**Hand-over after the customer visit: 48 V supply for roadside telecom cabinets**

The customer runs small radio and fibre sites. They need a rack-mount DC power system that turns mains into −48 V, keeps a battery charged and shares the power out to the equipment. Volume is 2,000 a year.

**Power**
- At least 5 kW at −53.5 V: 3.5 kW for the site, the rest for recharging. With any one converter failed, 2.5 kW must remain.
- Single-phase mains, 180 to 260 V, behind a 40 A breaker.
- The battery carries the 3.5 kW down to 43 V and is then cut off to save it. It can drive 5 kA into a short.
- Four protected feeders, up to 50 A each but 3.5 kW together. Positive is earthed.
- At most 280 W of heat at full output on 220 V.

**Fit**
- One rack unit (44.45 mm) in a 19-inch rack to IEC 60297: 450 mm opening, slots at 465.1 x 31.75 mm. It hangs from the front rails only.
- At most 430 mm deep over everything that stands out, and 12 kg complete, because one person fits it.
- Mains wires are 10 mm² and must hold 90 N (IEC 60947-7-1). Screws have worked loose on them before, so no retightening. The earth lug is M6.
- About 40 signal wires, up to 1.5 mm², arrive at the rear.

**Use**
- Indoor cabinet, intake air up to 45 °C, cooled front to rear, IP20.
- Converters, control unit and feeder protection are changed from the front with the site live. Converters come out by bare hand, with pulls up to 100 N; a small screwdriver is acceptable for the others.
- Readings at the front and over Ethernet.

**Cost**
Factory cost below 900 euros, tooling included.

# The design

**What the cabinet asks for**

5 kW at 53.5 V is 93 A. The 2.5 kW that must survive a failure rules out a single converter. Two of 3 kW meet both figures with margin and give 6 kW, about 110 A. With 250 W lost, they draw 6,250 W / 180 V = 35 A at the lowest mains, inside the 40 A breaker. The battery supplies 3,500 W / 43 V = 81 A, so it gets a 100 A way. The feeders get 63 A breakers.

**Everything side by side**

In one rack unit the units can only stand next to each other. Two rectifier bays of 107.4 mm, a 73.5 mm controller and about 114 mm of breakers take 402 of the 440 mm between the walls. Three 2 kW rectifiers would leave more power after a failure, but they need a third fan, filter and control circuit, which the 900 euros argue against. Breakers behind the rectifiers would add their 110 mm to a depth of 390 mm and break the 430 mm limit, besides being out of reach.

**A thin box that hangs by its ears**

The chassis is 1 mm galvanised steel. Aluminium would save about two thirds of its weight, but 12 kg does not demand that, and steel costs less and holds threads better. Even so, a drawn collar gives an M3 screw only about four turns.

A flat tray hung at the front would sag, so two partitions are staked into both the floor and the front cover, four tabs to each edge, which makes a closed box. The front cover therefore never comes off. A separate service cover behind a stepped seam bares the board screws. The ears are 2 mm steel.

**A 44 mm core in a 41.2 mm case**

Each rectifier boosts the mains to 400 V, above the 368 V peak of 260 V mains, and chops it at 150 kHz through a transformer. A diode bridge at the input would pass 25 A on average through two 1 V drops, 50 W. The transistors it replaces lose 16 W (two rectifiers x 0.04 ohm x 14² A²). The extra 34 W would take the system to 284 W, so the input stage rectifies with transistors.

The transformer is an ETD 44 pair with 22:3 turns. Flux is 53.5 V / (4 x 150 kHz x 3 x 170 mm²) = 0.175 T. Standing upright, the pair is 44.6 mm tall and does not fit. Lying down, its bobbin tops out at 39 mm, 1.1 mm under the lid's liner.

**Getting 125 W out of each case**

A 40 mm fan, 28 mm deep, fills the case height; the lid is cut away over it. At an estimated 6 litres a second the air warms by 125 / (0.006 x 1.15 x 1005) = 18 K. Three extruded aluminium sinks carry four transistors each, with their fins along the stream. A folded film baffle blocks the easy way over transformer and filter and sends more air along the output sink. The air leaves through a field of hexagons 4.5 mm across flats; the 140 that lead out of the space behind the rectifiers open about 2,450 mm².

**Pulling a live rectifier by hand**

Screws would hold the rectifiers, but they need a tool. Instead a stainless handle swings 30° on a 3 mm pin and draws in two sprung claws that hook into the partition. When the rectifier is pushed home, the claws give way by themselves. They reach 0.9 mm past the partition's far face, so a 1.4 mm rib there keeps the next rectifier clear.

The handle's pull enters the steel case through two moulded tongues, each bolted to its wall. The card edge plugs into a socket screwed down through the backplane, so the tray takes the push and not the solder. On the card the enable finger ends 2 mm short of the others, so that it opens first, 4 ms ahead in a pull at 0.5 m/s, and the power fingers part unloaded. The board artwork is still to be drawn.

The controller has a captive thumb screw. The breakers snap into slots in the front cover. Those slots lie 14 to 20 mm ahead of the ears' face, where a blade can press the barbs.

**110 A on flat copper**

Cables for 110 A need bending room that one rack unit lacks. The collectors are 16 x 3 mm copper: 110 A / 48 mm² = 2.3 A/mm², and 3.5 A/mm² beside the bolt holes. Aluminium of the same width would need about 5 mm. Bar and collector lie on each other, so the positive stack would grow by 4 mm, and less than 3 mm is free above its screw heads.

Each breaker plugs onto two 3 mm bars with 11 mm between their faces. Moulded pillars carry the bars. The earthed positive meets the chassis only through a 16 x 3 mm link. A shunt and a contactor sit in the battery's negative line; the contactor is to open at 43 V.

**Mains wires without screws**

Each mains pole is a spring clamp. A single 1.2 mm leaf would strain three times as much as a 0.4 mm one at the same opening, so three 0.4 mm leaves are nested. Their heel bears on a cage folded from the contact bar, which keeps the force in metal. The plain bar is 9.6 x 1.5 mm and carries 35 A at 2.4 A/mm², and at up to 4.2 A/mm² beside its stud. The signal wires land on 48 push-in terminals in two rows; a single row would be twice as wide and take panel width from the vents.

**Making 2,000 a year**

- Chassis and rectifier sheet is turret-punched and folded, with no dedicated dies. A die-cast rectifier housing would cool well, but its die is hard to repay at 4,000 a year.
- Copper bars, handles, latches and the controller case are laser-cut; some are then bent.
- Moulds are kept for parts that combine many functions, such as the bezels, bobbin and inlet, and for small pieces such as insulators, keys and light guides. Deep walls are drafted.
- Heat sinks are sawn from one extrusion. Liners are die-cut film.
- Breakers, contactor, shunt, fans, sockets, terminals, display and semiconductors are bought.

**Order of assembly**

Press the inserts into the tray. Fit partitions, channel, post and front cover, and peen the tabs while the chassis is empty. Add insulators and boards, with a grille over each rectifier socket, then contactor, negative bars and shunt, then positive bars and earth link. The rear panel follows with its inlet already built, then the service cover and ears. Breakers, controller and rectifiers plug in last.

**Check against the brief**

- Output: 6 kW by sizing, 3 kW with one rectifier out; to be tested.
- Mains: 35 A at 180 V, calculated; the 180 to 260 V range is to be tested. The rectifier sockets are rated only 250 V and must give way to a type for 260 V.
- Battery: 81 A on a 100 A way, met by rating; cut-off to be tested. After it the controller can still draw up to 0.5 A from the battery through the shunt board, so that feed needs its own switch. This way cannot carry the system's full 110 A, so the controller must limit the charging current; that control is still to be written.
- Short circuit: the breakers are rated 6 kA against 5 kA; the bars, shunt and contactor are to be tested.
- Feeders: four of 63 A for 50 A each, met by rating. Positive earthed: met.
- Heat: 250 W estimated, to be tested. So is running at 45 °C; the airflow is only an estimate. It runs from fans at the front to vents at the rear, as asked.
- Height: 43.7 mm, 43.8 mm powder-coated, met unloaded. The loaded floor may sag by about 0.5 mm, which makes 44.3 mm; a chassis of 44.0 mm would reach 44.6 mm. The fans keep 0.2 mm free in their cases and the breakers 0.3 mm under the cover. Only 0.15 mm is left for a larger sag. To be measured, and the floor stiffened if it sags more; until then, leave space below.
- Rack: slots at 465.1 x 31.75 mm, and 448 mm at the widest point between the rails, met. Whether the ears alone carry the load is not shown; their bending is to be calculated.
- Depth: 389.5 mm from inlet to handles, 410 mm with a handle open, met.
- Mass: 10 kg estimated, to be weighed.
- Mains wires: the customer's wires sit in spring clamps that need no retightening, met; the lugs inside are screwed over spring washers, which is to be tested, as is the hold at 90 N. Friction alone will not hold it; the leaf's edge must bite, or the clamp needs a stronger spring.
- Earth: M6 stud, met. Signals: 48 terminals for about 40 wires, met in number; their maker has yet to confirm 1.5 mm².
- IP20: met with all units fitted; the largest opening is an 11.5 x 10 mm cable entry, too small for the 12.5 mm probe. An empty bay is open during a change, and a hand could reach through it to the bare mains lugs, so an insulating grille above each socket closes that way. Its slots are 8 mm wide and keep out a 12 mm test finger. They open about 2,400 mm² in each bay, twice its share of the rear vents; the drag on the air has to be tested.
- Live change from the front: provided for on rectifiers and controller, to be tested, as is the 100 N pull through the plastic bezel. Missed on the breakers: their barbs can be reached only if the unit above does not stand out over their slots. They need a release on their front face, to be worked out with their maker, which may raise their price. The model that follows doesn't have it yet, and must not be released without it.
- Readings: display and network jack fitted; their firmware is not shown and has to be proved.
- Cost: not costed, so the 900 euros stay open until parts, labour and tooling are priced. Die-free sheet work, steel and two rectifiers instead of three serve it.

One more trade-off: a damaged partition cannot be replaced, because it is staked in.

design.py (build123d, millimetres) builds the pieces and their assembly, and ends with product, the parts list, where each made piece names the folder of its shop programs. Its other words: bodies: what moves as one, the first standing still; joins: how the copies of a body hold; joints: a tree, each at 0 in the pose drawn; holds_by: the pair that keeps a setting, or hand, or load; stops: copies that meet at the end of a range; followers: pushed along until they touch; springs: their two ends; order: each copy with the way it comes from, and how far; show: about six seconds of the product at work; stands: false if it is held, hung or bolted down; mounted: what a wall, door or bench holds; yearly: how many are made in a year; spec: the ratings, loads, sizes and flows of such a product; drives: what moves each axis; tools: tool points with their payload; harnesses: wires and cables with their ends, holds and runs, cut to length. Part 1 of 5:

FILE: design.py
"""1U rack-mount -48 V DC power system: two 3 kW rectifiers, a controller and five breakers.

The rear panel lies at y = 0 and the front toward +y; the rectifier bays are on the +x side.
A pair such as (3, 4) gives from and to along one axis.
"""
from math import radians, tan

from build123d import *


EAST, WEST, FRONT, REAR, UP, DOWN = (1, 0, 0), (-1, 0, 0), (0, 1, 0), (0, -1, 0), (0, 0, 1), (0, 0, -1)
SIDES = (1, -1)

# Sheet, boards and fastenings
SHEET, BEND_R, RELIEF = 1, 1, 1
CORNER = BEND_R + SHEET
COLLAR_H = 1  # all that 1 mm sheet gives: about four turns of M3, which strip at about twice the screw's preload
CLEAR = {2.2: 2.4, 2.5: 2.7, 3: 3.3, 4: 4.3, 5: 5.5}
FLAT_HEAD = {3: 4.6, 4: 6.6}
PITCH = {2.5: 0.45, 3: 0.5, 4: 0.7, 5: 0.8}
TAP_DRILL = {d: d - pitch for d, pitch in PITCH.items()}
STANDOFF_D, CLINCH_D, PIN_D = 4.2, 6.4, 3
SERRATION = 0.1  # interference of a self-clinching pin in sheet
BRIDGE_L, BRIDGE_W, BRIDGE_H = 14, 3, 2
TIE_BRIDGE_L, TIE_BRIDGE_H = 18, 3
LEAD_IN, LEAD_IN_L = 1.8, 6  # rear ends of a plug-in unit's walls
BOARD_T, BOARD_Z, BOARD_HOLE = 1.6, 5, 3.2
BOARD_TOP = BOARD_Z + BOARD_T
BEVEL_L, BEVEL_ANGLE = 1.1, 20  # card edges
FILM, WAVE_WASHER_T, LUG_T = 0.25, 0.5, 1
CONICAL_D, CONICAL_T = {3: 7, 4: 9, 5: 11, 6: 14}, {3: 0.6, 4: 1, 5: 1.2, 6: 1.5}  # DIN 6796 washers, pressed flat
DRAFT, ROOT_R, CORE_CORNER_R, BEZEL_EDGE_R = 0.5, 0.5, 0.6, 0.8
LEAN = tan(radians(DRAFT))

# Chassis
WIDTH, DEPTH, HEIGHT = 444, 350, 43.7
MID, ROOF, WALL_X = HEIGHT / 2, HEIGHT - SHEET, WIDTH / 2 - SHEET
LIP_Z, SIDE_SCREW_Z, SIDE_SCREW_Y = 31.5, 36.5, (30, 98, 200, 268, 339)
SEAM_X, SEAM_Y, SEAM_GAP = (5, -100), (116, 137, 250), 0.4  # it steps forward twice, so that the service cover bares every board's screws
WALL_TAB_X, WALL_TAB_Y, WALL_TAB_L, TAB_W, TAB_L = -214, (105, 220), 11.5, 16, 11
WALL_RIB_Y, WALL_RIB_W, WALL_RIB_H = (95, 346), 4, 1.5  # steers the outer rectifier past collars and screw tips
FRONT_NOTCH_X, FRONT_NOTCH_W, FRONT_NOTCH_L, FRONT_NOTCH_R = (111.5, 5.5), 13, 8, 2.5

# Rack ears, IEC 60297
RACK_W, RACK_HOLES, RACK_PITCH, RACK_SLOT = 482.6, 465.1, 31.75, (10, 7)
EAR_T, EAR_Y, EAR_L = 2, 325, 42
EAR_SCREWS = [(y, z) for y in (-15, -32) for z in (-14, 14)]
EAR_HOLE_X = RACK_HOLES / 2 - WALL_X

# Rear panel
PANEL_R, PANEL_FLANGE_W, PANEL_FLANGE_L, PANEL_TOP_SCREW_Y = 1.5, 419, 12, 7
PANEL_END_X, PANEL_END_Z, WALL_FLANGE_W = 216, (8, 35), 9
PANEL_SCREW_X, PANEL_SCREW_Z, PANEL_TOP_SCREW_X = (-145, -6, 129), 6, (-142.5, -5.5, 131.5)
PANEL_SCREWS = [(s * PANEL_END_X, z) for s in SIDES for z in PANEL_END_Z] + [(x, PANEL_SCREW_Z) for x in PANEL_SCREW_X]
VENT_AF, VENT_PITCH_X, VENT_PITCH_Z, VENT_Z = 4.5, 4.8, 5.7, 25.4
VENT_FIELDS = ((-202.7, 14, VENT_Z, 5), (-18.4, 36, VENT_Z, 5))  # first column, columns, middle, rows
PANEL_SLOT, PANEL_SLOT_Z = (96, 1.8), 2.2
EARTH_STUD, EARTH_STUD_L, EARTH_WASHER_T = (191, 21), 20, 1.6
EARTH_CLINCH_D, EARTH_CLINCH_H = 8.75, 4

# Signal terminals: two rows of six four-pole blocks, the upper row upside down
TERMINAL_X, TERMINAL_BLOCKS, TERMINAL_POLES, TERMINAL_PITCH = -75.5, 6, 4, 3.5
TERMINAL_W, TERMINAL_L, TERMINAL_H = 14.9, 13, 8.4
TERMINAL_WIRE, TERMINAL_WIRE_Z, TERMINAL_PIN_Y = 2.7, 2.3, 9
TERMINAL_BUTTON, TERMINAL_BUTTON_Z, TERMINAL_BUTTON_Y, TERMINAL_STROKE = (3, 3.7), 6.15, (-1.4, 4), 1.2
SPACER_H, SPACER_Y, SPACER_PITCH = 30, 22, 43.5
UPPER_BOARD_Z = BOARD_TOP + SPACER_H
SPACERS = [(TERMINAL_X + k * SPACER_PITCH, SPACER_Y) for k in (-1, 0, 1)]
STACKERS, STACKER_FIELD = [(TERMINAL_X - s * SPACER_PITCH / 2, SPACER_Y) for s in SIDES], (2.54, 6, 2)  # pitch, columns, rows

# AC inlet, about the middle of its back; N above, L below
INLET_X, INLET_W, INLET_L, INLET_H = 170.5, 15, 24, 43.5
INLET_WAIST, INLET_SWELL, INLET_WAIST_Z = 1.3, 0.6, (8.5, 10)
INLET_RECESS_X, INLET_RECESS_Y, INLET_RECESS_Z = -6.5, (-21.5, -1.5), (0.6, 20.4)
INLET_MOUTH, INLET_MOUTH_AT = (11.2, 8.8, 3.8), (-1.6, 5.2)
INLET_THROAT, INLET_THROAT_Z = (7, 6.6, 3), 6.25  # passes the insulation of a 10 mm2 wire
POLE_X, POLE_ROOM_X, POLE_W, INLET_ROOM_R = -0.3, (-5, 4.8), 8.8, 0.4
INLET_FRAME_Y, INLET_FRONT_Y, PUSHER_Z, PUSHER_STROKE = -21.3, -21, (10.7, 17.1), 5.5
INLET_ROOM = [(INLET_FRONT_Y, 1.5), (3.5, 1.5), (3.5, 10.4), (0.3, 10.4), (-2, 12.8), (-2, 13.4), (-7.6, 13.4), (-7.6, 17.2),
              (-2, 17.2), (-2, 20.3), (INLET_FRONT_Y, 20.3)]
SPIGOT_X, SPIGOT_L, SPIGOT_H, BARRIER_W, BARRIER_L = (-6.5, 6.2), 5, 25, 12, 20
INLET_LID_T, INLET_RIM, INLET_SCREW_Z = 1.4, 0.9, 15.3
INLET_CORE_HOLE = (-3.8, 2.2, 4)  # y, across, deep
INLET_CORING, INLET_PILOT_L = ((-22.2, -16.2), (18.7, 20.2)), 6.2  # y and z
INLET_BAR_X, INLET_BAR_T, INLET_BAR_END, INLET_STUD_Y = (-4.6, 5), 1.5, 17, 12
INLET_BAR_Z = (INLET_ROOM[0][1], INLET_ROOM[0][1] + INLET_BAR_T)
CAGE_Y, CAGE_ROOF, CAGE_R = (-6.2, -2.2), 18.7, 1.2
FENCE_X, FENCE_Y, FENCE_Z = INLET_BAR_X[1] - INLET_BAR_T, (-1.5, 3.3), (5.5, 10.2)
TAPPING_PILOT = {2.2: 1.75, 2.9: 2.3}
CLAMP_T, CLAMP_R, CLAMP_KNEE_R = 0.4, 3.6, 1.6  # one leaf, outside of the loop, inside of the knee
CLAMP_SLOPES, CLAMP_PRELOAD = (21, 80), 4  # degrees: the leg above and below its knee, and what it is bent further
CLAMP_AT, CLAMP_HEEL, CLAMP_HEEL_W = (-11.7, CAGE_ROOF - CLAMP_R), 9.3, 2
CLAMP_SHOULDER, CLAMP_TIP_W, CLAMP_TIP_Y = 1.5, 6.6, -4
CLAMP_POST_D, CLAMP_POST_BORE, CRADLE_END, CRADLE_PLAY = 4, 1.6, -12.2, 0.2
PUSHER_NOSE_Z, PUSHER_NOSE_R, PUSHER_CHIN, PUSHER_SHOULDER_Y = 7.4, 1.4, 30, -12  # the chin falls back by so many degrees
PUSHER_KNEE, PUSHER_HEAD = (-18.6, 11.3), (-21.2, 13.3)
WIRE_WAY, WIRE_GATE, WIRE_WAY_R, WIRE_FUNNEL_Y = 6.8, 5, 2, (-16.5, -13)  # ways for the insulation and for the bare wire
PUSHER_GROOVE, PUSHER_SUNK = 1.2, 0.5

# Rectifier bays
BAY_W, BAY_Y = 107.4, 86
PARTITION_RIB_Y, PARTITION_RIB_H = (95, 333), 1.4  # keeps the inner rectifier clear of the outer one's claws
BAY_X = [WALL_X - SHEET - WALL_RIB_H - BAY_W / 2 - k * (BAY_W + SHEET + PARTITION_RIB_H) for k in (0, 1)]
PARTITION_X = [x - BAY_W / 2 for x in BAY_X]
PARTITION_Y, SLOT_PLAY = (72, 341), 0.3
PARTITION_NOTCH_Z, PARTITION_NOTCH_L = (19, 40), 3.5  # in the bay partition's front edge
PARTITION_TAB_Y = [143 + 63 * k for k in range(4)]
PARTITION_TAB_L, PARTITION_TAB_LEAD = 2.5, 0.6  # 2.7 over the corners in a 3.3 hole, and 2.9 in 3.2 if powder gets on both
STAKE_L, STAKE_W = 1.5, 2  # what a tab stands proud before it is peened flush, and its head's width
STAKES = [(x - SHEET / 2, y) for x in PARTITION_X for y in PARTITION_TAB_Y]
FOOT_L, FOOT_SCREW_X, FOOT_Y, REAR_FOOT_Y = 12, -7.5, 78, 12
ARCH_END, ARCH_Z, COLLECTOR_GAP = 38, 15, 2.5  # in the end partition
BAY_STOP_X = 45.5
KEY_PIN = (35, 22)

# Rectifier, about the middle of its rear lower edge. Both bays are fitted
RECT_W, RECT_H, CASE_L, CARD_L, CARD_W = 106.5, 41.2, 262, 12, 68
RECT_TRAVEL = 280
LID_T, LID_TAB_W, LID_SCREW_Z, LID_REAR_Z = 0.8, 12, 35, 9
LID_TAB_Y = (14, 116, 196.5)  # the last lies midway between two bulk capacitors
LID_LEDGE_X, LID_LEDGE_L = (-40, -10), 3
WALL_LINER_Y, WALL_LINER_Z = (128, 228), (3, 39)
LID_VENTS = (-45.6, 20, 22, 4)
RECT_BOARD_W, RECT_BOARD_L, RECT_BOARD_Z = 100, 228, BOARD_Z - SHEET
RECT_TOP = RECT_BOARD_Z + BOARD_T
RECT_STANDOFFS = [(-45, 8), (45, 8), (-23, 102), (45, 102), (-46.5, 163.5), (-16, 224.5), (45, 212)]
RECT_EARTH = RECT_STANDOFFS[1]
RECT_SCREWS = [at for at in RECT_STANDOFFS if at != RECT_EARTH]
RECT_FEET = [(31, 153)]
BEZEL_FACE, BEZEL_WALL = 272.5, 2
CASE_FLANGE_X, CASE_FLANGE_Z, BEZEL_SCREW = 40, (22, 40), (45, 32)
TONGUE_X, TONGUE_W, TONGUE_L = (SHEET - RECT_W / 2, SHEET + BEZEL_WALL - RECT_W / 2), 8, 12
TONGUE_SCREWS = [(255, RECT_H / 2 - s * 6) for s in SIDES]  # y and z; the lower first, while a spanner still reaches its nut
FINGER_X, FINGER_H, FINGER_R = (-41, -8), 19.2, 4
FAN_X, FAN_Z, FAN_SIZE, FAN_L, FAN_HOLES, FAN_BORE = 17, 21, 40, 28, 32, 38
GRILLE_W, GRILLE_SLOT, GRILLE_PITCH, GRILLE_SLOTS = 33.5, 3.2, 4.5, 8
FAN_HUB, FAN_BLADES, FAN_BOSS_D = 22, 5, 6.2
WELL_WALL, SCREW_WELL_D = 1.5, 6.8
FAN_SCREWS = [(FAN_X + a * FAN_HOLES / 2, FAN_Z + b * FAN_HOLES / 2) for a in SIDES for b in SIDES]
LAMP_X, LAMP_Z, LAMP_D, LAMP_TONGUE_X, LAMP_Y = 45, (8.1, 13.2, 18.3), 3, 39.5, (250, 259.5)
SPINE_T, SPINE_RIM, ROD_FIT = 1.2, 0.7, 0.05
HANDLE_T, HANDLE_Z, HANDLE_X, HANDLE_BEND_L = 1.5, (5.8, 35.4), (-44, -3), 9
HANDLE_EYE_X, HANDLE_EYE_H, HANDLE_RIB = (-40, -14), 17.5, 7
PIVOT, PIVOT_D, PIVOT_L, HANDLE_SWING = (-48, 267), 3, 40, 30  # the pin holds by a knurl 0.2 over its hole
PIVOT_Z, PIVOT_BOSS_W, PIVOT_BOSS_H = 1.1, 7, 3.8  # the pin bottoms in a blind hole, and its bosses reach to the latch's eyes
CLAW_X, CLAW_Y, CLAW_PLAY, TAIL_X, CHEEK_R = -55.6, (230, 238), 0.7, (-51, -44), 1.5
HOOK_ANGLE = 15  # from 13 degrees on, a pull draws the claw in
CHEEK_Z = [z + s * HANDLE_T / 2 for z, s in zip(HANDLE_Z, SIDES)]
LATCH_T, LATCH_PLAY, LATCH_WEB_Y, PEG_D = 1.5, 0.3, (239, 250), 5
CLAW_Z = [z - s * (LATCH_PLAY + LATCH_T / 2) for z, s in zip(HANDLE_Z, SIDES)]
LATCH_PEG = Vector(TAIL_X[1] + LATCH_PLAY + LATCH_T, sum(LATCH_WEB_Y) / 2, RECT_H / 2)
LATCH_SPRING_D, LATCH_SPRING_WIRE, LATCH_SPRING_L = 8, 0.8, 30
LATCH_SPRING_FREE, LATCH_SPRING_COILS = 37.5, 10  # 7 N shut, which is 4 N at the finger
SPRING_SEAT, SPRING_SEAT_D, ARM_T, ARM_W = LATCH_PEG + (LATCH_SPRING_L, 0, 0), 8.5, 3.4, 11.4
STOP_W, STOP_H, CHEEK_CORNER = 12, 7, Vector(TAIL_X[1], 236)
HANDLE_STOP = Pos(Vector(PIVOT) + (CHEEK_CORNER - PIVOT).rotate(Axis.Z, HANDLE_SWING) + (STOP_W / 2, 0))
SINK_L, SINK_W, SINK_BASE, FIN_T, FIN_R, FIN_PITCH, FINS = 76, 14, 5, 1.2, 0.4, 4.4, 7
SINK_SCREW_Y, SINK_TAPPED, SINK_DRILLED = (-18.5, 18.5), 5.5, 7.5
PAD_T, PAD_REACH = 0.3, (-17, 11)  # below and above the transistors' screws
SINKS = [((22, 188), 0), ((-3, 188), 0), ((-36, 60), 180)]  # power factor stage, resonant bridge, output rectifier
TRANSISTOR_PITCH, TRANSISTOR_HOLE_Z, TRANSISTOR_T, LEG_PITCH, LEG_X = 18.5, 20.4, 5, 5.45, -2.7  # TO-247
TRANSISTOR_Y = [(k - 1.5) * TRANSISTOR_PITCH for k in range(4)]
BULK_CAP, BULK_CAPS = (30, 30, 10, 1.5), [(-34, y) for y in (146, 181, 212)]  # across, high, pitch, pin; the cans count as live
OUTPUT_CAP, OUTPUT_BANK, OUTPUT_PITCH = (10, 16, 5, 0.8), (-9, 36.5), 10.5  # nine share 25 to 33 A of ripple
OUTPUT_CAPS = [(OUTPUT_BANK[0] + i * OUTPUT_PITCH, OUTPUT_BANK[1] + j * OUTPUT_PITCH) for i in (-1, 0, 1) for j in (-1, 0, 1)]
TRANSFORMER, TRANSFORMER_Z = (-5, 76), 17.4
ETD_W, ETD_HALF, ETD_LEG, ETD_WINDOW, ETD_WINDOW_L = 44, 22.3, 14.8, 33.3, 16.5  # ETD 44
AIR_GAP = 0.8  # between the middle legs, for 140 uH of magnetising inductance
BOBBIN_BORE, BOBBIN_TUBE, BOBBIN_FLANGE, BOBBIN_L, BOBBIN_CHEEK = 15.4, 17.4, 32.1, 31.8, 1.2
BOBBIN_FOOT_W, BOBBIN_FOOT_L, BOBBIN_FOOT_T = 22, 6, 1.5
PRIMARY_D, BARRIER_D, WINDING_D, WINDING_L = 25.2, 25.8, 31.6, BOBBIN_L - 2 * BOBBIN_CHEEK  # one over the other: 4 uH of leakage
LEAD_L, LEG_HOLE, TAIL_PLAY = 3, 1.6, 0.3  # leads reach so far below the board's top
# Across each winding's own ends, twisted and tinned: 2 x 1.4, 4 x 1, 179 x 0.1 in its triple cover, and 437 x 0.1
BOOST_TAIL, FILTER_TAIL, LITZ_TAIL, SECONDARY_TAIL = 3, 2.6, 2, 2.7
LITZ_STRIPPED = 1.7
SECONDARY_X, SECONDARY_Y, SECONDARY_PITCH = 4.5, -8.6, 4.2
SECONDARY_TAILS = [(s * SECONDARY_X, SECONDARY_Y + k * SECONDARY_PITCH) for k in (-1, 0, 1) for s in SIDES]
PRIMARY_EXIT, PRIMARY_TAIL_Y, PRIMARY_TAIL_R = (4, -10.4), 23, 3  # x and z in the cheek
PRIMARY_TAILS = [(s * PRIMARY_EXIT[0], PRIMARY_TAIL_Y) for s in SIDES]
CHOKE_BASE_D, CHOKE_BASE_BORE, CHOKE_BASE_T, CHOKE_LEAD_R, CORE_R, WINDING_GAP = 28, 8, 2, 10, 1.2, 2
BOOST_CORE, BOOST_AT = (33, 20, 22, 3.5), (28, 127)  # outside, bore, height, build of the winding
RESONANT_CORE, RESONANT_AT = (24, 14, 16, 3), (-7, 116)
FILTER_LEG, FILTER_PITCH, FILTER_L, FILTER_BUILD, FILTER_AT = (5, 12), 13.4, 19.2, 2.5, [(35.5, 40), (35.5, 80)]
FILTER_R, CHOKES = 2, [BOOST_AT, RESONANT_AT, *FILTER_AT]
BAFFLE_T, BAFFLE_Y = 0.5, (57, 67)
BAFFLE_X, BAFFLE_Z = (-35, -27, 18, 25.5, 45.5, 51.5), (33, 31.2, 7, 21, 7)  # its lower edge steps over transistors, core and X capacitor

# Controller
CONTROL_X, CONTROL_Y, CONTROL_TOP, CONTROL_TRAVEL, GUIDE_PLAY = (-76, -2.5), 156, 42.1, 210, 0.4
CONTROL_MID = sum(CONTROL_X) / 2
CONTROL_CARD_W, CONTROL_BOARD_W, CONTROL_WAIST_L, CONTROL_LEAD_IN_Z = 42, 70, 21, 8
GUIDE_RIB_Y, GUIDE_RIB_H = (CONTROL_Y, PARTITION_RIB_Y[1]), PARTITION_X[1] - SHEET - CONTROL_X[1] - GUIDE_PLAY
CONTROL_STANDOFFS = [(CONTROL_MID + s * 28, y) for s in SIDES for y in (166, 312)]
CONTROL_FLANGES = ((-62, 4), (-32, 33))  # inner and lower edge of each wall's front flange
FASCIA_X, FASCIA_Z, FASCIA_Y, FASCIA_WALL = (-87.5, -1.5), (0.5, 43.5), 358, 2
FASCIA_BACK, FASCIA_BROW = FASCIA_Y - FASCIA_WALL, 4
DISPLAY_SCREWS, CORNER_SCREW = [(-28.5, 38), (-67, 38), (-67, 18)], (-8.5, 38)
FASCIA_SCREWS, FASCIA_BOSS_D, FASCIA_RIB = [*DISPLAY_SCREWS, CORNER_SCREW], 4.6, 1.4
DISPLAY_AT, DISPLAY_GLASS, WINDOW_BEVEL, WINDOW_PLAY = (-45.2, 18), (37, 28), 1, 0.6
FIELD_W, FIELD_Z, FIELD_DEPTH, PRY_SLOT_Z = 40, (2.5, 36.5, 38.5), 0.3, (38.8, 41)
DISPLAY_BOARD_X, DISPLAY_BOARD_Z = (-77, -25), (3, 41)
DISPLAY_PIN_Z, DISPLAY_FIELD = 11, (2.54, 8)
HEADER_FIELD, HEADER_SIZE, HEADER_BASE, HEADER_PIN_L, HEADER_L = (2, 8, 2), (16, 4.2), 1.5, 5, 6
HEADER_AT = (DISPLAY_AT[0], BOARD_TOP + HEADER_SIZE[1] / 2)
JACK_X, JACK_W, JACK_TOP, JACK_L, LAN_Z, USB_Z = -14.5, 18.6, 31.5, 28, 23.5, 13
JACK_LEGS, JACK_LEG_HOLE, JACK_PLAY = [(JACK_X + s * 8, 342) for s in SIDES], 1.6, 0.4
KEY_X, KEY_Z, KEY_SIZE, KEY_STROKE = -73.2, [8.3 + 6.6 * k for k in range(4)], (5.8, 4.8), 0.3
KEY_PROUD, KEY_R = 1, 0.6
KEY_PLAY = 0.3  # between flange and bezel, so that no key holds its switch down
KEY_FLANGE, KEY_WALL, KEY_HOLLOW, SWITCH_H, PLUNGER_H = 1.2, 1, 3.3, 1.8, 2.6
STATUS_X, STATUS_Z, STATUS_D = (-33, -46, -59), 35.6, 2
THUMB_AT, THUMB_D, THUMB_H = (-79.5, 36.5), 7, 5.5
THUMB_L, THUMB_THREAD_L, THUMB_TURNS = 12, 2.4, 5
PULL_AT, PULL_T, PULL_R, PULL_L, PULL_SWING = (-83, 355, 28), 2, 2.5, 21, 90
PULL_PIN_D, PULL_PIN_L, PULL_HOLE_L, PULL_TOE = 1.5, 6, 7.5, 7

# Breakers and the walls beside them
CHANNEL_X, CHANNEL_TAB_Y, CHANNEL_SCREW_X = -98, 205, -83
CHANNEL_FLOOR_Y, CHANNEL_TOP_Y = (170, 250, 335), (292,)
NOSE_Y, NOSE_TAB_X, NOSE_TAB_W, NOSE_PLAY = 348, -81.5, 5, 0.1
LOAD_X, LOAD_W, BATTERY_X, BATTERY_W = [-109 - 21 * k for k in range(4)], 20.8, -203.5, 29.6
BREAKER_X = [*LOAD_X, BATTERY_X]
BREAKER_L, BREAKER_H, BREAKER_GRIP, BREAKER_GUIDE_Y = 110, 41.4, 10, (265, 328)
BUTTON_Z, BUTTON_Y, BUTTON_STROKE, LOAD_BUTTON_W, BATTERY_BUTTON_W = (1.2, 14.2), (-6, 8), 6, 18, 24
ENTRY_Z, RELEASE_Z, BARB_Y, BARB_W, BARB_PLAY = (22.3, 33.4), (24, 31), (-10, -5), 7, 0.6
POST_X, POST_W, POST_Y, POST_SCREW_Y = -185.5, 5.5, (259, 349), (286, 327)
POST_TAPPED, POST_DRILLED = 6, 8

BACKPLANE_X, BACKPLANE_Y = (8, 218), (8, 70)
SOCKET_EAR_X, SOCKET_EAR_W, SOCKET_EAR_T, SOCKET_SCREW_Y = 41, 7, 2.9, 65
SOCKET_SCREWS, PLAIN_SCREWS = [(x + s * SOCKET_EAR_X, SOCKET_SCREW_Y) for x in BAY_X for s in SIDES], [(14, 14), (60, 14), (210, 28)]
BACKPLANE_SCREWS = PLAIN_SCREWS + SOCKET_SCREWS
SOCKET_L, SOCKET_H, SOCKET_GAP, SOCKET_END, SOCKET_STRADDLE, SOCKET_FLOAT = 17, 8, 2, 4, 3, 0.35
BAY_GRILLE_W, BAY_GRILLE_Y, BAY_GRILLE_FOOT, BAY_GRILLE_RIM, BAY_GRILLE_LIFT = 106, (8, 13), 2.5, 2, 0.5  # y counts from the socket's screws
BAY_GRILLE_H = ROOF - BOARD_TOP - SOCKET_EAR_T - 2 * SLOT_PLAY
BAY_GRILLE_SLOT, BAY_GRILLE_PITCH, BAY_GRILLE_SLOTS = 8, 9.5, 11  # too narrow for a 12 mm test finger
CONTACT_Y, CONTACT_R, CONTACT_TAIL_L, CONTACT_T = -4, 1, 4, 0.3
RECTIFIER_CONTACTS = [(-27.5, 11), (-14.5, 11), *((2.5 * k - 6, 1.7) for k in range(7)), (18, 6), (29, 6)]  # x and width
CONTROLLER_CONTACTS = [(2.54 * (k - 7.5), 1.6) for k in range(16)]
INTERFACE_X, INTERFACE_NECK_X, INTERFACE_STEP, INTERFACE_REAR = (-125, -16), (-95, -10), 70, 1.5
INTERFACE_FRONT = CONTROL_Y - SOCKET_GAP - SOCKET_L + SOCKET_STRADDLE
INTERFACE_SCREWS = [(-88, 128), (-16, 128), (-16, 78)]
UPPER_BOARD_W, UPPER_BOARD_FRONT = 99, 30
SENSE_X, SENSE_REAR, SENSE_SCREWS = (-217, -101), 229, [(-195, 234), (-125, 234)]
SOLDER_FOOT_D, SOLDER_FOOT_HOLE, SOLDER_FOOT_SPIGOT = 6, 4.4, (4.2, 1.4)
FAN_PLUG = (45, 236)  # side-entry sockets, at the middle of their mouths
LINK_PLUGS, SENSE_PLUGS = ((20, 28), (INTERFACE_X[1], 58)), ((-156, SENSE_REAR), (INTERFACE_NECK_X[0], 116))
COIL_PLUG, SHUNT_PLUG = (INTERFACE_X[0], 36), (INTERFACE_NECK_X[0], 102)
FAN_NETS = ("FAN-", "FAN+", "TACH", "PWM")
SENSE_TIE, SHUNT_TIE = (-122, 170), (-152, 148)
LINK_NETS, SENSE_NETS = ("BUS+", "FEED-", "CANH", "CANL", "SURGE"), (*(f"TRIP{k + 1}" for k in range(len(BREAKER_X))), "+3V3")

# Busbars and the battery branch, all. Negative lies low, the earthed positive high.
BAR_T, BAR_W, COLLECTOR_W, BAR_END, BAR_R = 3, 18, 16, 8, 1.5
NEGATIVE_Z, POSITIVE_Z = 15, 29
NEGATIVE_Y, POSITIVE_Y = 60, 42
NEGATIVE_X, POSITIVE_X, LINK_X = -119, -143, -202
NEGATIVE_POSTS = [(x - 28, NEGATIVE_Y) for x in BAY_X]
POSITIVE_POSTS = [(x - 12, POSITIVE_Y) for x in BAY_X]
LIVE_POST, NEUTRAL_POST, EARTH_POST = (82, 22), (102, 28), (211.5, 48)
MAINS_POSTS = [LIVE_POST, NEUTRAL_POST, EARTH_POST]
BUS_POST_W, BUS_PIN_W, BUS_PIN_L, BUS_PIN_FIELD = 10, 1.2, 2.4, (2.7, 4, 4)
BUS_PIN_HOLE = 1.6  # plated, 0.1 under a pin's diagonal
BUS_THREAD, BUS_TAPPED, BUS_DRILLED = 5, 9.5, 14
LAP_PITCH, SLEEVE_L, SLEEVE_T = 15, 85, 0.5
NEGATIVE_LAPS = [(NEGATIVE_X + k * LAP_PITCH, NEGATIVE_Y) for k in (0, 1)]
POSITIVE_LAPS = [(POSITIVE_X + k * LAP_PITCH, POSITIVE_Y) for k in (0, 1)]
SLEEVES = [((a[0] + b[0]) / 2, NEGATIVE_Y) for a, b in (NEGATIVE_POSTS, (NEGATIVE_POSTS[1], NEGATIVE_LAPS[1]))]
BLADE_Y = (230, DEPTH - BREAKER_L + BREAKER_GRIP - BARB_PLAY)  # a breaker's barb catches before its clips bottom
SUPPORT_Y = (84, 220)
NEGATIVE_SUPPORTS = [(NEGATIVE_X, y) for y in SUPPORT_Y] + [(-169, SUPPORT_Y[1])]
POSITIVE_SUPPORTS = [(POSITIVE_X, y) for y in SUPPORT_Y] + [(-184, SUPPORT_Y[1])]
BATTERY_SUPPORTS = [(LINK_X, 204), (LINK_X, SUPPORT_Y[1])]
INSULATOR_AF, INSULATOR_WEB = 11, 3
SHUNT_Y, SHUNT_HOLES, SHUNT_T, SHUNT_TAP_Y = 158, 56, 6, 18
SHUNT_TAPS = [(LINK_X, SHUNT_Y - s * SHUNT_TAP_Y) for s in SIDES]
SHUNT_BOLTS = [(LINK_X, SHUNT_Y + s * SHUNT_HOLES / 2) for s in SIDES]
SHUNT_BOARD_X, SHUNT_BOARD_L, SHUNT_NETS = (-210, -183), 44, ("SHUNT_P", "BATT-", "SHUNT_N")
CONTACTOR_POLE, CONTACTOR_REACH, CONTACTOR_FEET, CONTACTOR_FOOT_T, CONTACTOR_STROKE = 14, 44, 42, 2, 2
CONTACTOR_AT, CONTACTOR_AXIS_Z, CONTACT_BRIDGE_Y = (LINK_X + CONTACTOR_POLE, 58), 20, (16, 19)
CONTACTOR_BOLTS = [(CONTACTOR_AT[0] + s * CONTACTOR_POLE, CONTACTOR_AT[1] + CONTACTOR_REACH) for s in SIDES]
CONTACTOR_STUDS = [(CONTACTOR_AT[0], CONTACTOR_AT[1] + s * CONTACTOR_FEET) for s in SIDES]
CONTACTOR_LEADS = (CONTACTOR_AT[0] + 20, CONTACTOR_AT[1] - 16, 11)
BOND_Y, BOND_DROP_X = 124, -158
BOND_BOLT, BOND_STUDS = (POSITIVE_X, BOND_Y), [(x, BOND_Y) for x in (-172, -185)]

BOARD_SCREWS = PLAIN_SCREWS + INTERFACE_SCREWS
TRAY_STANDOFFS = BOARD_SCREWS + SOCKET_SCREWS + SPACERS
LOW_SUPPORTS = NEGATIVE_SUPPORTS + BATTERY_SUPPORTS
POST_SCREWS = [(POST_X, y) for y in POST_SCREW_Y]
FOOT_SCREWS = [(x + FOOT_SCREW_X, FOOT_Y) for x in PARTITION_X] + [(PARTITION_X[1] + FOOT_SCREW_X, REAR_FOOT_Y)]
WALL_SCREWS = FOOT_SCREWS + [(CHANNEL_SCREW_X, y) for y in CHANNEL_FLOOR_Y] + POST_SCREWS
FLOOR_SCREWS = WALL_SCREWS + LOW_SUPPORTS + POSITIVE_SUPPORTS + SENSE_SCREWS
CHANNEL_TAB_SCREW = (CHANNEL_X - 7, CHANNEL_TAB_Y)
TOP_SCREWS = ([(x, PANEL_TOP_SCREW_Y) for x in PANEL_TOP_SCREW_X] + [(WALL_TAB_X, y) for y in WALL_TAB_Y] + [CHANNEL_TAB_SCREW]
              + [(CHANNEL_SCREW_X, y) for y in CHANNEL_TOP_Y] + POST_SCREWS)
KEY_PINS = [(x + KEY_PIN[0], BAY_Y + KEY_PIN[1]) for x in BAY_X]

# Bridges in the floor guide the breakers, stop the rectifiers and take cable ties
GUIDES = [(x, y) for x in BREAKER_X for y in BREAKER_GUIDE_Y]
BRIDGES = [(GUIDES, 90, BRIDGE_L, BRIDGE_H),  # places, angle, length, height
           ([(x - BAY_STOP_X, BAY_Y - BRIDGE_W / 2) for x in BAY_X], 0, BRIDGE_L, BRIDGE_H),
           ([SENSE_TIE], 90, TIE_BRIDGE_L, TIE_BRIDGE_H), ([SHUNT_TIE], 0, TIE_BRIDGE_L, TIE_BRIDGE_H)]


# Features that many pieces share

def span(middle, size):
    return middle - size / 2, middle + size / 2


def pin_field(at, pitch, columns, rows=1):
    """A connector's pins about its middle, column by column."""
    return [(at[0] + (i - (columns - 1) / 2) * pitch, at[1] + (j - (rows - 1) / 2) * pitch) for i in range(columns) for j in range(rows)]


def facing(y):
    """A sketch plane at y with x across and z up; it extrudes toward the rear."""
    return Plane.XZ.offset(-y)


def beside(x):
    """A sketch plane at x with y across and z up; it extrudes toward +x."""
    return Plane.YZ.offset(x)


def seat(at, way=UP):
    """The place of a round piece whose own z points along way."""
    return Plane(origin=at, z_dir=way).location


def block(xs, ys, zs, mode=Mode.ADD):
    with Locations(tuple(min(pair) for pair in (xs, ys, zs))):
        Box(*(abs(b - a) for a, b in (xs, ys, zs)), align=Align.MIN, mode=mode)


def pocket(xs, ys, zs):
    block(xs, ys, zs, Mode.SUBTRACT)


def rod(points, way, d, length, mode=Mode.ADD):
    with Locations(*(seat(at, way) for at in points)):
        Cylinder(d / 2, length, align=(Align.CENTER, Align.CENTER, Align.MIN), mode=mode)


def bore(points, way, d, length):
    rod(points, way, d, length, Mode.SUBTRACT)


def drafted(plane, sketch, length, mode=Mode.ADD, angle=DRAFT, r=0):
    """A moulded prism that narrows away from its sketch, whose edges are rounded by r."""
    with BuildPart() as prism:
        extrude(sketch, length, UP)
        draft([face for face in prism.faces() if abs(face.normal_at().Z) < 0.5], Plane.XY, angle if length > 0 else -angle)
        if r:
            fillet(prism.edges().filter_by_position(Axis.Z, -r, r), r)
    add(plane * prism.part, mode=mode)


def hollow(plane, sketch, depth, angle=DRAFT, r=0):
    """A moulded hollow: the sketch is its floor, and it widens toward its mouth."""
    drafted(plane, sketch, depth, Mode.SUBTRACT, -angle, r)


def drafted_rod(points, way, d, length, mode=Mode.ADD):
    """A moulded post or hole, d across where it starts."""
    with Locations(*(seat(at, way) for at in points)):
        Cone(d / 2, d / 2 - length * LEAN, length, align=(Align.CENTER, Align.CENTER, Align.MIN), mode=mode)


def oblong(xs, ys, r=0):
    with BuildSketch() as outline:
        patch(xs, ys)
        if r:
            fillet(outline.vertices(), r)
    return outline.sketch


def patch(xs, ys, mode=Mode.ADD):
    with Locations((min(xs), min(ys))):
        Rectangle(abs(xs[1] - xs[0]), abs(ys[1] - ys[0]), align=Align.MIN, mode=mode)


def holes(points, d):
    with Locations(*points):
        Circle(d / 2, mode=Mode.SUBTRACT)


def collars(points, way, d, t=SHEET, high=COLLAR_H):
    """Drawn and tapped collars; the points lie on the face where the screw enters."""
    rod(points, way, d + t, t + high)
    bore(points, way, d, t + high)


def countersinks(points, out, d, t=SHEET):
    with Locations(*(seat(at, out) for at in points)):
        CounterSinkHole(CLEAR[d] / 2, FLAT_HEAD[d] / 2, t, 90)


def folded(points, t=SHEET, r=BEND_R):
    """The section of sheet whose middle runs through points, with bends of inside radius r."""
    with BuildSketch() as section:
        with BuildLine():
            FilletPolyline(*points, radius=r + t / 2)
        trace(line_width=t)
    return section.sketch


def vent_columns(first, columns, middle, rows):
    """The middles of hexagon vents, in columns of rows - 1 and rows in turn."""
    return [pin_field((first + k * VENT_PITCH_X, middle), VENT_PITCH_Z, 1, rows - 1 + k % 2) for k in range(columns)]


def honeycomb(columns, t):
    """Vents through a wall from y = 0 to t."""
    with BuildPart(mode=Mode.PRIVATE) as punch:
        with BuildSketch(facing(t)):
            RegularPolygon(VENT_AF / 2, 6, major_radius=False)
        extrude(amount=t)
    with Locations(*((x, 0, z) for column in columns for x, z in column)):
        add(punch.part, mode=Mode.SUBTRACT)


def bridge_section(long, high):
    """A strap lanced up from the floor, with ramps of 45 degrees."""
    half, top, mitre = long / 2, long / 2 - high, SHEET / 2 * tan(radians(45 / 2))
    with BuildSketch() as section:
        Polygon((0, high), (top - mitre, high), (half - mitre, 0), (half + mitre, 0), (half + mitre, SHEET),
                (top + mitre, high + SHEET), (0, high + SHEET), align=None)
        mirror(about=Plane.YZ)
    return section.sketch


def wall_rib(x, ys, high):
    """Embossed toward -x in the wall whose +x face lies at x."""
    for face, mode in ((x - SHEET, Mode.ADD), (x, Mode.SUBTRACT)):
        extrude(beside(face) * oblong(ys, span(MID, WALL_RIB_W + 2 * high)), -high, taper=45, mode=mode)


def lead_in(x, y, zs, inward):
    """Turns in the rear end, at y, of the wall whose middle lies at x."""
    root = y + LEAD_IN_L
    pocket(span(x, 2 * (CORNER + RELIEF) - SHEET), (y, root + RELIEF), (0, HEIGHT))
    ramp = folded([(x, root + RELIEF), (x, root), (x + inward * LEAD_IN, y + SLOT_PLAY)])
    extrude(Plane.XY.offset(zs[0]) * ramp, zs[1] - zs[0], UP)


def ring(inside, outside, high):
    with BuildPart() as tube:
        with BuildSketch():
            Circle(outside / 2)
            Circle(inside / 2, mode=Mode.SUBTRACT)
        extrude(amount=high)
    return tube.part


# Chassis

def make_tray():
    wall, skin = WALL_X - SHEET / 2, SHEET / 2
    with BuildPart() as tray:
        extrude(facing(DEPTH) * folded([(-wall, ROOF - BEND_R), (-wall, skin), (wall, skin), (wall, ROOF - BEND_R)]),
                DEPTH - SHEET, REAR)
        # Flanges and tabs that take the rear panel
        for s in SIDES:
            pocket((s * (WALL_X - CORNER - RELIEF), s * WALL_X), (0, SHEET + CORNER + RELIEF), (0, CORNER))
            flange = folded([(s * wall, TAB_L), (s * wall, SHEET + skin), (s * (WALL_X - TAB_L), SHEET + skin)])
            for z, rim in zip(PANEL_END_Z, (0, HEIGHT)):
                notch = (rim, *span(z, WALL_FLANGE_W + 2 * RELIEF))
                pocket(span(s * wall, SHEET), (0, SHEET + CORNER + RELIEF), (min(notch), max(notch)))
                extrude(Plane.XY.offset(z) * flange, WALL_FLANGE_W / 2, both=True)
        for x in PANEL_SCREW_X:
            pocket(span(x, TAB_W + 2 * RELIEF), (0, SHEET + CORNER + RELIEF), (0, SHEET))
            extrude(beside(x - TAB_W / 2) * folded([(TAB_L, skin), (SHEET + skin, skin), (SHEET + skin, TAB_L)]), TAB_W, EAST)
        collars([(x, SHEET, z) for x, z in PANEL_SCREWS], FRONT, 3)
        # Tabs under the service cover
        for y in WALL_TAB_Y:
            pocket(span(-wall, SHEET), span(y, TAB_W + 2 * RELIEF), (ROOF - CORNER - RELIEF, ROOF))
            tab = folded([(-wall, LIP_Z), (-wall, ROOF - skin), (WALL_TAB_L - WALL_X, ROOF - skin)])
            extrude(facing(y + TAB_W / 2) * tab, TAB_W, REAR)
        collars([(WALL_TAB_X, y, ROOF) for y in WALL_TAB_Y], DOWN, 3)
        for s in SIDES:
            collars([(s * WALL_X, y, SIDE_SCREW_Z) for y in SIDE_SCREW_Y], (-s, 0, 0), 3)
            collars([(s * WALL_X, EAR_Y + y, MID + z) for y, z in EAR_SCREWS], (-s, 0, 0), 4)
        wall_rib(WALL_X, WALL_RIB_Y, WALL_RIB_H)
        for points, angle, long, high in BRIDGES:
            places = [Pos(at) * Rot(Z=angle) for at in points]
            with Locations(*places):
                Box(long, BRIDGE_W, 2 * SHEET, mode=Mode.SUBTRACT)
            extrude([(place * (Plane.XZ * bridge_section(long, high))).face() for place in places], BRIDGE_W / 2, both=True)
        with BuildSketch():
            add(front_notches())
            with Locations(*TRAY_STANDOFFS):
                Circle(STANDOFF_D / 2)
            for studs, d in ((CONTACTOR_STUDS, 4), (BOND_STUDS, 5)):
                with Locations(*studs):
                    Circle(d / 2)
        extrude(amount=SHEET, mode=Mode.SUBTRACT)
        countersinks(FLOOR_SCREWS + STAKES, DOWN, 3)
    return tray.part


def front_notches():
    """The notches ahead of the partitions, alike in floor and cover."""
    with BuildSketch() as slots:
        for x in FRONT_NOTCH_X:
            patch(span(x, FRONT_NOTCH_W), (DEPTH - FRONT_NOTCH_L, DEPTH))
        mouths = slots.vertices().group_by(Axis.Y)[-1]
        patch(span(0, WIDTH), (DEPTH, DEPTH + SHEET))
        fillet([slots.vertices().sort_by_distance(corner)[0] for corner in mouths], FRONT_NOTCH_R)
    return slots.sketch


def seam_y(x):
    return SEAM_Y[sum(x < step for step in SEAM_X)]


def cover(front):
    """The lipped top, ahead of the stepped seam or behind it."""
    lip, skin = (WIDTH - SHEET) / 2, HEIGHT - SHEET / 2
    gap, end = (SEAM_GAP / 2, DEPTH) if front else (-SEAM_GAP / 2, 0)
    with BuildPart() as top:
        extrude(facing(DEPTH) * folded([(-lip, LIP_Z), (-lip, skin), (lip, skin), (lip, LIP_Z)]), DEPTH, REAR)
        for s in SIDES:
            pocket((s * PANEL_FLANGE_W / 2, s * WIDTH / 2), (0, SHEET + SEAM_GAP / 2), (LIP_Z, HEIGHT))
            pocket((s * (WIDTH / 2 - CORNER - RELIEF / 2), s * WIDTH / 2), (EAR_Y - EAR_L - RELIEF, EAR_Y + RELIEF), (LIP_Z, HEIGHT))
            countersinks([(s * WIDTH / 2, y, SIDE_SCREW_Z) for y in SIDE_SCREW_Y], (s, 0, 0), 3)
        countersinks([(x, y, HEIGHT) for x, y in TOP_SCREWS + STAKES], UP, 3)
        with BuildSketch(Plane.XY.offset(ROOF)):
            add(front_notches())
            with Locations(*KEY_PINS):
                Circle(PIN_D / 2)
            for x in BREAKER_X:
                patch(span(x, BARB_W + 1), (DEPTH + BARB_Y[0] - BARB_PLAY, DEPTH + BARB_Y[1]))
        extrude(amount=SHEET, mode=Mode.SUBTRACT)
        with BuildSketch():
            for right, left, y in zip((WIDTH, *SEAM_X), (*SEAM_X, -WIDTH), SEAM_Y):
                patch((left + gap, right + gap), (y + gap, end))
        extrude(amount=HEIGHT, mode=Mode.INTERSECT)
    return top.part


def make_front_cover():
    return cover(front=True)


def make_service_cover():
    return cover(front=False)


def make_rear_panel():
    skin = SHEET / 2
    with BuildPart() as panel:
        with BuildSketch(facing(SHEET)):
            with Locations((0, MID)):
                RectangleRounded(WIDTH, HEIGHT, PANEL_R)
            patch(span(0, PANEL_FLANGE_W + 2 * RELIEF), (ROOF - CORNER - RELIEF / 2, HEIGHT), Mode.SUBTRACT)
            with Locations((TERMINAL_X, BOARD_TOP + TERMINAL_H / 2), (TERMINAL_X, UPPER_BOARD_Z - TERMINAL_H / 2)):
                Rectangle(TERMINAL_BLOCKS * TERMINAL_W + 2 * SLOT_PLAY, TERMINAL_H + 2 * SLOT_PLAY, mode=Mode.SUBTRACT)
            with Locations((TERMINAL_X, PANEL_SLOT_Z)):
                SlotOverall(*PANEL_SLOT, mode=Mode.SUBTRACT)
            with Locations((INLET_X + sum(SPIGOT_X) / 2, MID)):
                Rectangle(SPIGOT_X[1] - SPIGOT_X[0] + SLOT_PLAY, SPIGOT_H + SLOT_PLAY, mode=Mode.SUBTRACT)
            holes([(INLET_X, MID + s * INLET_SCREW_Z) for s in SIDES], CLEAR[2.2] + SLOT_PLAY)
            holes(PANEL_SCREWS, CLEAR[3] + SLOT_PLAY)
            holes([EARTH_STUD], EARTH_CLINCH_D)
        extrude(amount=SHEET)
        flange = folded([(skin, ROOF - CORNER - RELIEF), (skin, ROOF - skin), (PANEL_FLANGE_L, ROOF - skin)])
        extrude(beside(-PANEL_FLANGE_W / 2) * flange, PANEL_FLANGE_W, EAST)
        collars([(x, PANEL_TOP_SCREW_Y, ROOF) for x in PANEL_TOP_SCREW_X], DOWN, 3)
        honeycomb([column for field in VENT_FIELDS for column in vent_columns(*field)], SHEET)
    return panel.part


def make_rack_ear():
    """About the middle of its outer corner; turned over, it serves the other side."""
    skin, reach = EAR_T / 2, RACK_W / 2 - WALL_X
    with BuildPart() as ear:
        extrude(folded([(skin, -EAR_L), (skin, -skin), (reach, -skin)], EAR_T), MID, both=True)
        fillet(ear.edges().filter_by(Axis.Y).group_by(Axis.X)[-1], PANEL_R)
        with BuildSketch(facing(0)):
            with Locations((EAR_HOLE_X, 0)), GridLocations(0, RACK_PITCH, 1, 2):
                SlotOverall(*RACK_SLOT)
            with Locations((EAR_HOLE_X, 0)):  # the bonding nut stands on the front, so the back lies flat on the rail
                Circle(EARTH_CLINCH_D / 2)
        extrude(amount=EAR_T, mode=Mode.SUBTRACT)
        countersinks([(EAR_T, y, z) for y, z in EAR_SCREWS], EAST, 4, EAR_T)
    return ear.part


def partition(feet, rib_y, rib_h, staked):
    """A bay wall with its face at x = 0. Its tabs are peened into floor and cover, which makes the three one box."""
    skin, (middle, front), rear = SHEET / 2, PARTITION_Y, min(feet) - FOOT_L / 2
    with BuildPart() as head:
        Cone(FLAT_HEAD[3] / 2, CLEAR[3] / 2, (FLAT_HEAD[3] - CLEAR[3]) / 2, align=(Align.CENTER, Align.CENTER, Align.MIN))
        Box(STAKE_W, TAB_W, TAB_W, mode=Mode.INTERSECT)
    with BuildPart() as wall:
        with BuildSketch(beside(-SHEET)) as outline:
            patch((rear, front), (SHEET, ROOF))
            with Locations(*((y, MID) for y in PARTITION_TAB_Y)):
                Rectangle(PARTITION_TAB_L, HEIGHT if staked else HEIGHT + 2 * STAKE_L)
            if not staked:
                levels = outline.vertices().group_by(Axis.Y)
                chamfer(levels[0] + levels[-1], PARTITION_TAB_LEAD)
            for y in feet:
                patch(span(y, FOOT_L + 2 * RELIEF), (0, SHEET + CORNER + RELIEF), Mode.SUBTRACT)
            if rear < middle:  # an arch over the System link, and steps under both collectors and the rear panel's flange
                patch((rear + FOOT_L, ARCH_END), (0, ARCH_Z), Mode.SUBTRACT)
                for y, z in ((NEGATIVE_Y, NEGATIVE_Z), (POSITIVE_Y, POSITIVE_Z)):
                    patch(span(y, COLLECTOR_W + 2 * COLLECTOR_GAP), (z + BAR_T - COLLECTOR_GAP, ROOF), Mode.SUBTRACT)
                patch((rear, PANEL_FLANGE_L + RELIEF), (ROOF - CORNER, ROOF), Mode.SUBTRACT)
            else:
                (low, high), deep = PARTITION_NOTCH_Z, PARTITION_NOTCH_L
                Polygon((front, low), (front, high), (front - deep, high - deep), (front - deep, low + deep), align=None, mode=Mode.SUBTRACT)
            for z in CLAW_Z:
                patch((BAY_Y + CLAW_Y[0], BAY_Y + CLAW_Y[1] + CLAW_PLAY), span(SHEET + z, 2 * LATCH_T), Mode.SUBTRACT)
        extrude(amount=SHEET)
        for y in feet:
            extrude(facing(y) * folded([(-skin, MID), (-skin, SHEET + skin), (-FOOT_L, SHEET + skin)]), FOOT_L / 2, both=True)
        collars([(FOOT_SCREW_X, y, SHEET) for y in feet], UP, 3)
        wall_rib(0, rib_y, rib_h)
        if staked:
            with Locations(*(Pos(-skin, y, z) * Rot(Y=turn) for y in PARTITION_TAB_Y for z, turn in ((0, 0), (HEIGHT, 180)))):
                add(head.part)
    return wall.part


def make_bay_partition(staked=True):
    return partition([FOOT_Y], PARTITION_RIB_Y, PARTITION_RIB_H, staked)


def make_end_partition(staked=True):
    """The chassis' spine: it runs on to the rear panel, and its rib guides the controller."""
    return partition([FOOT_Y, REAR_FOOT_Y], GUIDE_RIB_Y, GUIDE_RIB_H, staked)

def make_channel():
    """Stands between controller and breakers; the edges of its flanges guide the controller."""
    skin, web, edge = SHEET / 2, CHANNEL_X + SHEET / 2, CONTROL_X[0] - GUIDE_PLAY
    front, tab = NOSE_Y - CORNER - RELIEF, span(CHANNEL_TAB_Y, TAB_W)
    with BuildPart() as channel:
        extrude(facing(front) * folded([(web, ROOF - CORNER - RELIEF), (web, SHEET + skin), (edge, SHEET + skin)]), front - CONTROL_Y, REAR)
        for start, end in ((front, tab[1] + TAB_W), (tab[0] - TAB_W, CONTROL_Y)):
            extrude(facing(start) * folded([(web, MID), (web, ROOF - skin), (edge, ROOF - skin)]), start - end, REAR)
        extrude(facing(tab[1]) * folded([(web, MID), (web, ROOF - skin), (CHANNEL_X - TAB_L, ROOF - skin)]), TAB_W, REAR)
        nose = folded([(web, front - TAB_L), (web, NOSE_Y - skin), (edge, NOSE_Y - skin)])
        extrude(Plane.XY.offset(MID) * nose, ROOF - CORNER - RELIEF - MID, both=True)
        # Both flanges close over tabs of the nose, which takes the captive screw's pull; their ends stop the bezel
        for z in (SHEET + skin, ROOF - skin):
            block((CHANNEL_X + CORNER + RELIEF, edge), (front, DEPTH), span(z, SHEET))
            pocket(span(NOSE_TAB_X, NOSE_TAB_W + SLOT_PLAY), span(NOSE_Y - skin, SHEET + 2 * NOSE_PLAY), span(z, SHEET))
        block((CHANNEL_X + 2 * CORNER + RELIEF, edge), span(NOSE_Y - skin, SHEET), span(MID, ROOF - 3 * SHEET - 2 * NOSE_PLAY))
        block(span(NOSE_TAB_X, NOSE_TAB_W), span(NOSE_Y - skin, SHEET), (SHEET, ROOF))
        collars([(CHANNEL_SCREW_X, y, SHEET) for y in CHANNEL_FLOOR_Y], UP, 3)
        collars([(CHANNEL_SCREW_X, y, ROOF) for y in CHANNEL_TOP_Y] + [(*CHANNEL_TAB_SCREW, ROOF)], DOWN, 3)
        collars([(THUMB_AT[0], NOSE_Y, THUMB_AT[1])], REAR, 3)
    return channel.part


def make_breaker_post():
    with BuildPart() as post:
        block(span(0, POST_W), POST_Y, (SHEET, ROOF))
        for z, way in ((SHEET, UP), (ROOF, DOWN)):
            bore([(0, y, z) for y in POST_SCREW_Y], way, 3, POST_TAPPED)
            bore([(0, y, z) for y in POST_SCREW_Y], way, TAP_DRILL[3], POST_DRILLED)
    return post.part


# AC inlet

def inlet_lid_outline(play):
    rim = INLET_RIM + play
    with BuildSketch() as outline:
        patch((INLET_FRAME_Y - 2 + rim, -rim), span(0, INLET_H - 2 * rim))
        patch((INLET_FRONT_Y, SPIGOT_L - rim), span(0, SPIGOT_H - 2 * rim))
        fillet(outline.vertices().sort_by_distance((-rim, 0))[:2], rim)
    return outline.sketch
